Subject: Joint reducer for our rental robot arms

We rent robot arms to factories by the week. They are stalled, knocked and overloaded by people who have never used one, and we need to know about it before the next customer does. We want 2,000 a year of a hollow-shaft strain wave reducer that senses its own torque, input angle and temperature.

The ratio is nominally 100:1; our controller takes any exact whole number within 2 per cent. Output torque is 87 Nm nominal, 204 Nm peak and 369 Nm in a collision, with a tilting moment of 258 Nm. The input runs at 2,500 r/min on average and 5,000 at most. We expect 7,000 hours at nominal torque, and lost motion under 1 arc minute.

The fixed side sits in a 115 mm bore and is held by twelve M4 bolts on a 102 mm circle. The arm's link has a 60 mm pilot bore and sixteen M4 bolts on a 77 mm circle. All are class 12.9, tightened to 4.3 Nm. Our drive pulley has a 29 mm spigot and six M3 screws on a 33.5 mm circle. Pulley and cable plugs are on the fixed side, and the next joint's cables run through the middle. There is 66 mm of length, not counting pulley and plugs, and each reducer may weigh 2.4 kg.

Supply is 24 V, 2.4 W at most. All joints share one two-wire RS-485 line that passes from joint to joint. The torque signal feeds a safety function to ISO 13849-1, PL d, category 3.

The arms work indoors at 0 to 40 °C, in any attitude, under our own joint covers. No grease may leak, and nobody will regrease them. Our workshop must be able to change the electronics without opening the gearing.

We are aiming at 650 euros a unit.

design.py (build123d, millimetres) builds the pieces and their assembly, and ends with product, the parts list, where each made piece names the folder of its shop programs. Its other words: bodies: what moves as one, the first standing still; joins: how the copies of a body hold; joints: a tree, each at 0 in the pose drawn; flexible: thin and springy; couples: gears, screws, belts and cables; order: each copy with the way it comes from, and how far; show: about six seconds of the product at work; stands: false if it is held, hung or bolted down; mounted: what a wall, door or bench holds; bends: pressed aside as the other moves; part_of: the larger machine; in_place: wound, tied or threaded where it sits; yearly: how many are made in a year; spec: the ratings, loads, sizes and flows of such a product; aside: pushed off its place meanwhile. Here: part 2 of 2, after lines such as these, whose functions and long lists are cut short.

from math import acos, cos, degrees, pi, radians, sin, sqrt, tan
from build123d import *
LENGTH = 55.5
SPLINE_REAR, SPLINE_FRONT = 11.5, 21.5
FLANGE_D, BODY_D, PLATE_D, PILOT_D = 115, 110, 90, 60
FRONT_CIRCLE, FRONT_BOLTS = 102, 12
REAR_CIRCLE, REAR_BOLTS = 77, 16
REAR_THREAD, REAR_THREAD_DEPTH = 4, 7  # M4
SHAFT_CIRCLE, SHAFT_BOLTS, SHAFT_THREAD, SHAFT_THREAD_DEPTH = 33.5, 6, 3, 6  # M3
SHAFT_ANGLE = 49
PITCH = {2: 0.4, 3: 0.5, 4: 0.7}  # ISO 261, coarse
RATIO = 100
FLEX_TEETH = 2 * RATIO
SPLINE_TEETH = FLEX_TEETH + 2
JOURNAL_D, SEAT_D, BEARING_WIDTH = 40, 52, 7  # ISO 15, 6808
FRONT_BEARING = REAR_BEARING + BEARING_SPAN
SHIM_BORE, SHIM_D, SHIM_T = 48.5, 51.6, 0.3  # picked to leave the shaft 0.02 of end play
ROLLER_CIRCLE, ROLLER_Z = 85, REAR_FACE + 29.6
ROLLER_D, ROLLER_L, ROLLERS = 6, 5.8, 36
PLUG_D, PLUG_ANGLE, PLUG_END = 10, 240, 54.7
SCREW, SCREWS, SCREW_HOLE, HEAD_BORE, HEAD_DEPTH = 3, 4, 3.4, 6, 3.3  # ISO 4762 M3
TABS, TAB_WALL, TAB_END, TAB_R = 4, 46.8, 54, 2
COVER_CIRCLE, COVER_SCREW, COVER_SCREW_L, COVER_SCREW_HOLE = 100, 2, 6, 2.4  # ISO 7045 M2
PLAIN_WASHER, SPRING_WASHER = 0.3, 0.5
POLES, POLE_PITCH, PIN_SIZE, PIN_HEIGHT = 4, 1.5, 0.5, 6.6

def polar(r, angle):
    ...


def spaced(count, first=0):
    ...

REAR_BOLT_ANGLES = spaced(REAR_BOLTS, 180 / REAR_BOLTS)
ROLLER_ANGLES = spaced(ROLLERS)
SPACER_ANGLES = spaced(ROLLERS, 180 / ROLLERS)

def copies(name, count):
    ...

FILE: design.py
def threads(thread, d, angles, z0, z1):
    return [{"male": False, "d": thread, "pitch": PITCH[thread], "from": [*polar(d / 2, a), z0], "to": [*polar(d / 2, a), z1]} for a in angles]


def from_front(*names, travel=40):
    return {"put": list(names), "from": [0, 0, 1], "travel": travel}


def from_rear(*names, travel=40):
    return {"put": list(names), "from": [0, 0, -1], "travel": travel}


def through_filling_hole(name, angle=0):
    step = {"put": [name], "from": [*polar(1, PLUG_ANGLE), 0], "travel": 20}
    return {**step, "turn": {"at": [0, 0, ROLLER_Z], "axis": [0, 0, 1], "angle": -angle}} if angle else step


def shaft_bearing(k):
    return [f"Shaft bearing {part}-{k}" for part in ("inner ring", "balls", "outer ring")]


WAVE_BEARING = [f"Wave bearing {part}-1" for part in ("inner ring", "balls", "outer ring")]
CONNECTOR_PARTS = [[f"Connector housing-{k + 1}", *copies("Connector pin", 2 * POLES)[k * POLES:][:POLES], *copies("Connector nail", 4)[2 * k:][:2]] for k in range(2)]
# The raceway fills from its far end; the two spacers beside the hole are pressed back, into the train's play, for the last roller
FILLING = sorted([*zip(ROLLER_ANGLES, copies("Roller", ROLLERS)), *zip(SPACER_ANGLES, copies("Spacer", ROLLERS))], reverse=True)[1:-1]
PRESSED_BACK = {"Spacer-1": [*polar(1, PLUG_ANGLE + 90), 0], f"Spacer-{ROLLERS}": [*polar(1, PLUG_ANGLE - 90), 0]}
FLEXIBLE_BEARING = "flexible ball bearing for strain wave gears 45 x 60 x 9"
BALL_BEARING = "ball bearing 6808 ZZ 40 x 52 x 7"
SEMS_SCREW = "pan head screw with captive spring and plain washers, JIS B 1188, M2 x 6"
CONNECTOR = "wire-to-board header, top entry, keyed, 4 poles at 1.5 mm, 50 V 2 A"

# Electrics: the unit has no motor, brake, stop button or fan, and the host's cables end at its two connectors, on the held side.
#   24 V, 0.1 A: from the host through either connector, and on to the next unit through the other; on the board through a fuse and a reverse diode.
#   5 V: a step-down converter from 24 V. 3.3 V: one regulator for each of the two channels.
#   The last unit on the line takes the host's terminating plug in its free connector.
#   Torque, cam angle and temperature, twice: gauge film, tail, terminal board and its socket, lead, socket on the sensor board, amplifier and processor, RS-485 driver, both connectors.
#   The amplifiers' gain gives a torque range of 400 N m each way.
#   Which half turn the cam is in, twice: ring magnet, Hall sensor on the sensor board, the channel's processor.
# The gear room, between the three lip seals, holds 20 g of grease for life
product = {
    "name": "Hollow-shaft strain wave reducer with built-in torque sensor, 115 frame, 100:1",
    "yearly": 2000,
    "pieces": {
        "Rear plate": {"folder": "rear_plate", "material": "steel C45", "finish": "steel"},
        "Circular spline": {"folder": "circular_spline", "material": "ductile iron", "finish": "steel"},
        "Inner ring": {"folder": "inner_ring", "material": "bearing steel 100Cr6", "finish": "steel",
                       "threads": threads(REAR_THREAD, REAR_CIRCLE, REAR_BOLT_ANGLES, SPLINE_FRONT, SPLINE_FRONT + REAR_THREAD_DEPTH)},
        "Outer ring": {"folder": "outer_ring", "material": "bearing steel 100Cr6", "finish": "steel"},
        "Filling plug": {"folder": "filling_plug", "material": "bearing steel 100Cr6", "finish": "steel"},
        "Spacer": {"folder": "spacer", "material": "acetal (POM)", "finish": "white plastic"},
        "Flexspline": {"folder": "flexspline", "material": "alloy steel 42CrMo4", "finish": "steel", "flexible": True},
        "Input shaft": {"folder": "input_shaft", "material": "alloy steel 42CrMo4", "finish": "steel",
                        "threads": threads(SHAFT_THREAD, SHAFT_CIRCLE, spaced(SHAFT_BOLTS, SHAFT_ANGLE), LENGTH, LENGTH - SHAFT_THREAD_DEPTH)},
        "Retainer": {"folder": "retainer", "material": "spring steel", "finish": "steel"},
        "Flange": {"folder": "flange", "material": "steel C45", "finish": "blackened steel"},
        # The sheet is quarter hard, with a yield of 515 MPa
        "Cover": {"folder": "cover", "material": "stainless steel 304", "finish": "stainless steel"},
        "Sensor board": {"folder": "sensor_board", "material": "FR4", "finish": "green plastic"},
        "Gauge film": {"folder": "gauge_film", "material": "FR4", "finish": "#c8862a plastic", "flexible": True},
        "Gauge backing": {"folder": "gauge_backing", "material": "PET", "finish": "#c8862a plastic", "flexible": True},
        "Terminal board": {"folder": "terminal_board", "material": "FR4", "finish": "green plastic"},
        "Roller": {"bought": "cylindrical roller for crossed roller bearings 6 x 5.8, graded for preload", "material": "bearing steel 100Cr6", "finish": "steel", "grams": 1.3},
        "Wave bearing inner ring": {"bought": FLEXIBLE_BEARING, "material": "bearing steel 100Cr6", "finish": "steel", "grams": 17},
        "Wave bearing balls": {"bought": FLEXIBLE_BEARING, "material": "bearing steel 100Cr6", "finish": "steel", "grams": 17},
        "Wave bearing outer ring": {"bought": FLEXIBLE_BEARING, "material": "bearing steel 100Cr6", "finish": "steel", "grams": 21},
        "Shaft bearing inner ring": {"bought": BALL_BEARING, "material": "bearing steel 100Cr6", "finish": "steel", "grams": 12},
        "Shaft bearing balls": {"bought": BALL_BEARING, "material": "bearing steel 100Cr6", "finish": "steel", "grams": 4},
        "Shaft bearing outer ring": {"bought": BALL_BEARING, "material": "bearing steel 100Cr6", "finish": "steel", "grams": 16},
        "Shim": {"bought": f"shim ring {SHIM_BORE} x {SHIM_D}, graded from 0.1 to 0.5 in steps of 0.02", "material": "spring steel", "finish": "steel", "grams": 0.6},
        "Shaft seal": {"bought": "rotary shaft lip seal 38 x 50 x 5 NBR", "material": "rubber NBR", "finish": "black rubber", "grams": 6},
        "Main seal": {"bought": "rotary shaft lip seal 84 x 94 x 5 NBR", "material": "rubber NBR", "finish": "black rubber", "grams": 12},
        "Rear O-ring": {"bought": "ORING 68x1", "material": "rubber NBR"},
        "Front O-ring": {"bought": "ORING 90x1", "material": "rubber NBR"},
        "Plug O-ring": {"bought": "ORING 7x1", "material": "rubber NBR"},
        "Dowel": {"bought": "ISO2338 3x16"},
        "Key pin": {"bought": "ISO2338 2x4"},
        # Rear and front screws are class 12.9, with a threadlocking patch
        "Rear screw": {"bought": "ISO4762 M3x16", "finish": "blackened steel"},
        "Front screw": {"bought": "ISO4762 M3x25", "finish": "blackened steel"},
        "Cover screw": {"bought": SEMS_SCREW, "material": "stainless steel 304", "finish": "stainless steel", "grams": 0.27,
                        "threads": [{"male": True, "d": COVER_SCREW, "pitch": PITCH[COVER_SCREW], "from": [0, 0, -SPRING_WASHER - PLAIN_WASHER], "to": [0, 0, -COVER_SCREW_L]}]},
        "Plain washer": {"bought": SEMS_SCREW, "material": "stainless steel 304", "finish": "stainless steel", "grams": 0.04},
        "Spring washer": {"bought": SEMS_SCREW, "material": "stainless spring steel 301", "finish": "stainless steel", "grams": 0.04},
        "Gauge tail": {"bought": "flat flexible cable, 8 ways at 0.5 mm, 20 long, polyimide, ends bared on one side", "material": "PET", "finish": "#c8862a plastic", "grams": 0.03, "flexible": True},
        "Gauge lead": {"bought": "flat flexible cable, 8 ways at 0.5 mm, 17 long, ends stiffened to 0.3, contacts on one side", "material": "PET", "finish": "#c8862a plastic", "grams": 0.1, "flexible": True},
        "Lead seal": {"bought": "oil-resistant epoxy potting paste", "material": "resin", "finish": "grey plastic", "grams": 0.03},
        "Tail socket": {"bought": "flat cable socket, top entry, push-in, 8 ways at 0.5 mm, for ends of 0.3", "material": "PBT-GF30", "finish": "#e6dcc0 plastic", "grams": 0.1},
        "Lead socket": {"bought": "flat cable socket Hirose FH12-8S-0.5SH", "material": "PBT-GF30", "finish": "#e6dcc0 plastic", "grams": 0.2},
        "Hall sensor": {"bought": "Hall sensor with two axes in its plane, QFN 3 x 3 x 1", "material": "resin", "finish": "black plastic", "grams": 0.02},
        "Ring magnet": {"bought": "two-pole ring magnet 38 x 50 x 3, bonded NdFeB, magnetised across its diameter", "material": "magnet NdFeB", "finish": "black plastic", "grams": 15},
        "Connector housing": {"bought": CONNECTOR, "material": "PBT-GF30", "finish": "black plastic", "grams": 0.4},
        "Connector pin": {"bought": CONNECTOR, "material": "brass C260", "finish": "tin", "grams": 0.02},
        "Connector nail": {"bought": CONNECTOR, "material": "brass C260", "finish": "tin", "grams": 0.05},
    },
    "bodies": {
        "held": ["Flange-1", "Flexspline-1", "Outer ring-1"],
        "input": ["Input shaft-1", "Retainer-1", "Ring magnet-1", *WAVE_BEARING, *copies("Shaft bearing inner ring", 2), *copies("Shaft bearing balls", 2)],
        "output": ["Rear plate-1", "Circular spline-1", "Inner ring-1", "Dowel-2", "Shaft seal-1", "Shim-1", "Shaft bearing outer ring-1",
                   *copies("Rear O-ring", 2), *copies("Rear screw", SCREWS)],
    },
    "joins": [
        # A light fit: the ring grips by being sprung oval, and lies between collar and retainer
        ["Wave bearing inner ring-1", "Input shaft-1", "press"],
        *[[ring, "Input shaft-1", "press"] for ring in copies("Shaft bearing inner ring", 2)],
        ["Shaft seal-1", "Rear plate-1", "press"],
        ["Shaft seal-2", "Flange-1", "press"],
        ["Main seal-1", "Outer ring-1", "press"],
        # The dowels are m6 in H7, a light drive fit, and each is shut in at both ends
        ["Dowel-1", "Filling plug-1", "press"],
        ["Dowel-1", "Outer ring-1", "press"],
        ["Dowel-2", "Inner ring-1", "press"],
        ["Dowel-3", "Outer ring-1", "press"],
        ["Key pin-1", "Flange-1", "press"],
        ["Ring magnet-1", "Input shaft-1", "glue"],
        ["Gauge backing-1", "Flexspline-1", "glue"],
        ["Gauge film-1", "Gauge backing-1", "glue"],
        # A tail is bonded to its tongue with anisotropic conductive film, which seals the pads against the grease
        *[[tail, "Gauge film-1", "glue"] for tail in copies("Gauge tail", 2)],
        *[[*pair, "solder"] for part in ("Gauge tail", "Tail socket") for pair in zip(copies(part, 2), copies("Terminal board", 2))],
        *[[part, "Flexspline-1", "glue"] for part in copies("Terminal board", 2) + copies("Lead seal", 2)],
        *[[*pair, "glue"] for pair in zip(copies("Lead seal", 2), copies("Gauge tail", 2))],
        *[[pin, housing, "press"] for housing, *parts in CONNECTOR_PARTS for pin in parts[:POLES]],
        *[[*pair, "press"] for pair in zip(copies("Gauge lead", 2), copies("Tail socket", 2))],
        *[[part, "Sensor board-1", "solder"] for part in copies("Lead socket", 2) + copies("Hall sensor", 2) + copies("Connector nail", 4) + copies("Connector pin", 2 * POLES)],
    ],
    "joints": [
        {"name": "input", "type": "hinge", "on": "held", "moves": "input", "at": [0, 0, FRONT_BEARING + BEARING_WIDTH / 2], "axis": [0, 0, 1]},
        {"name": "output", "type": "hinge", "on": "held", "moves": "output", "at": [0, 0, ROLLER_Z], "axis": [0, 0, 1]},
    ],
    # The cam has no teeth: it lifts the held flexspline's teeth into the circular spline's, and so drives these
    "couples": [{"follows": "output", "drive": "input", "ratio": (SPLINE_TEETH - FLEX_TEETH) / SPLINE_TEETH, "between": ["Circular spline-1", "Wave bearing outer ring-1"]}],
    "bends": [["Flexspline-1", "Wave bearing outer ring-1"], ["Flexspline-1", "Circular spline-1"]],
    "order": [
        {"put": ["Inner ring-1"]},
        from_front("Outer ring-1"),
        # The rollers' grade is picked from the measured raceways, and the preload is checked by the drag
        *[through_filling_hole(name, angle) for angle, name in FILLING],
        through_filling_hole(f"Spacer-{ROLLERS}", -SPACER_ANGLES[0]),
        {**through_filling_hole("Roller-1"), "aside": PRESSED_BACK},
        {"group": "plug", "steps": [{"put": ["Filling plug-1"]}, through_filling_hole("Plug O-ring-1")]},
        through_filling_hole("@plug"),
        from_front("Dowel-1", "Dowel-3", "Front O-ring-1"),
        from_rear("Main seal-1"),
        {"group": "film", "steps": [{"put": ["Gauge film-1"]}, from_front(*copies("Gauge tail", 2)), from_rear(*copies("Terminal board", 2)), from_front(*copies("Tail socket", 2))]},
        {"group": "gauged flexspline", "steps": [{"put": ["Flexspline-1"]}, from_front("Gauge backing-1"), from_front("@film"), {"put": copies("Lead seal", 2), "in_place": "poured"}]},
        from_front("@gauged flexspline"),
        # Grease holds each O-ring in its groove, and the shim in its seat
        {"group": "front end", "steps": [{"put": ["Flange-1"]}, from_front("Shaft seal-2", "Key pin-1"), from_rear("Front O-ring-2")]},
        from_front("@front end"),
        from_front(*copies("Front screw", SCREWS)),
        {"group": "wave generator", "steps": [{"put": ["Input shaft-1"]}, from_rear(*WAVE_BEARING), from_rear("Retainer-1"), from_rear(*shaft_bearing(1)), from_front(*shaft_bearing(2))]},
        # The shaft passes the lips of its seals under a fitting sleeve
        from_rear("@wave generator", travel=60),
        from_rear("Dowel-2", "Rear O-ring-2"),
        # Both splines and the wave generator are graded over pins and kept as a set, matched to no backlash
        # The teeth slide into each other only once the cam has sprung the flexspline oval
        from_rear("Circular spline-1"),
        # The shim is picked from the rear bearing's height over the circular spline
        {"group": "rear end", "steps": [{"put": ["Rear plate-1"]}, from_rear("Shaft seal-1"), from_front("Rear O-ring-1", "Shim-1")]},
        from_rear("@rear end"),
        from_rear(*copies("Rear screw", SCREWS)),
        # The magnet is too wide for the shaft's seal, so it goes on once the shaft is in; a gauge sets it back from the shaft's end
        from_front("Ring magnet-1"),
        {"group": "board", "steps": [{"put": ["Sensor board-1"]}, from_front(*copies("Lead socket", 2), *copies("Hall sensor", 2)), *[from_front(*parts) for parts in CONNECTOR_PARTS]]},
        from_front("@board"),
        # Each lead is pushed down its hatch into the terminal board's socket, bent over, and locked in the sensor board's
        {"put": copies("Gauge lead", 2), "in_place": "threaded"},
        from_front("Cover-1"),
        *[from_front(*parts) for parts in zip(copies("Cover screw", TABS), copies("Spring washer", TABS), copies("Plain washer", TABS))],
    ],
    "show": [{"move": {"input": 360}, "seconds": 1.5}, {"move": {"input": 90 * (RATIO + 1)}, "seconds": 2.5, "steady": True}, {"move": {"input": 0}, "seconds": 2.5, "steady": True}],
    "stands": False,
    # The host's twelve M4 bolts hold flange, flexspline and outer ring, and its sixteen clamp the driven link, plate and circular spline to the inner ring; they aren't drawn
    "mounted": ["Flange-1"],
    "part_of": "robot arm joint",
    "spec": {
        "grams": 2100,
        "size": [FLANGE_D, FLANGE_D, None],
        "volts": 24,
        "watts": 2.4,
        "mates": [["Flange-1", f"PCD {FRONT_CIRCLE}"], ["Rear plate-1", f"PCD {REAR_CIRCLE}"], ["Input shaft-1", f"PCD {SHAFT_CIRCLE}"]],
        # 87 N m nominal, 204 peak and 369 shock; the tilting moment of 258 N m is put on the bolt circle as a couple
        "loads": [{"joint": "output", "newton_metres": 369},
                  *[{"on": "Inner ring-1", "newtons": 258000 / REAR_CIRCLE, "way": [0, 0, side], "at": [side * REAR_CIRCLE / 2, 0, SPLINE_FRONT]} for side in (1, -1)]],
    },
}
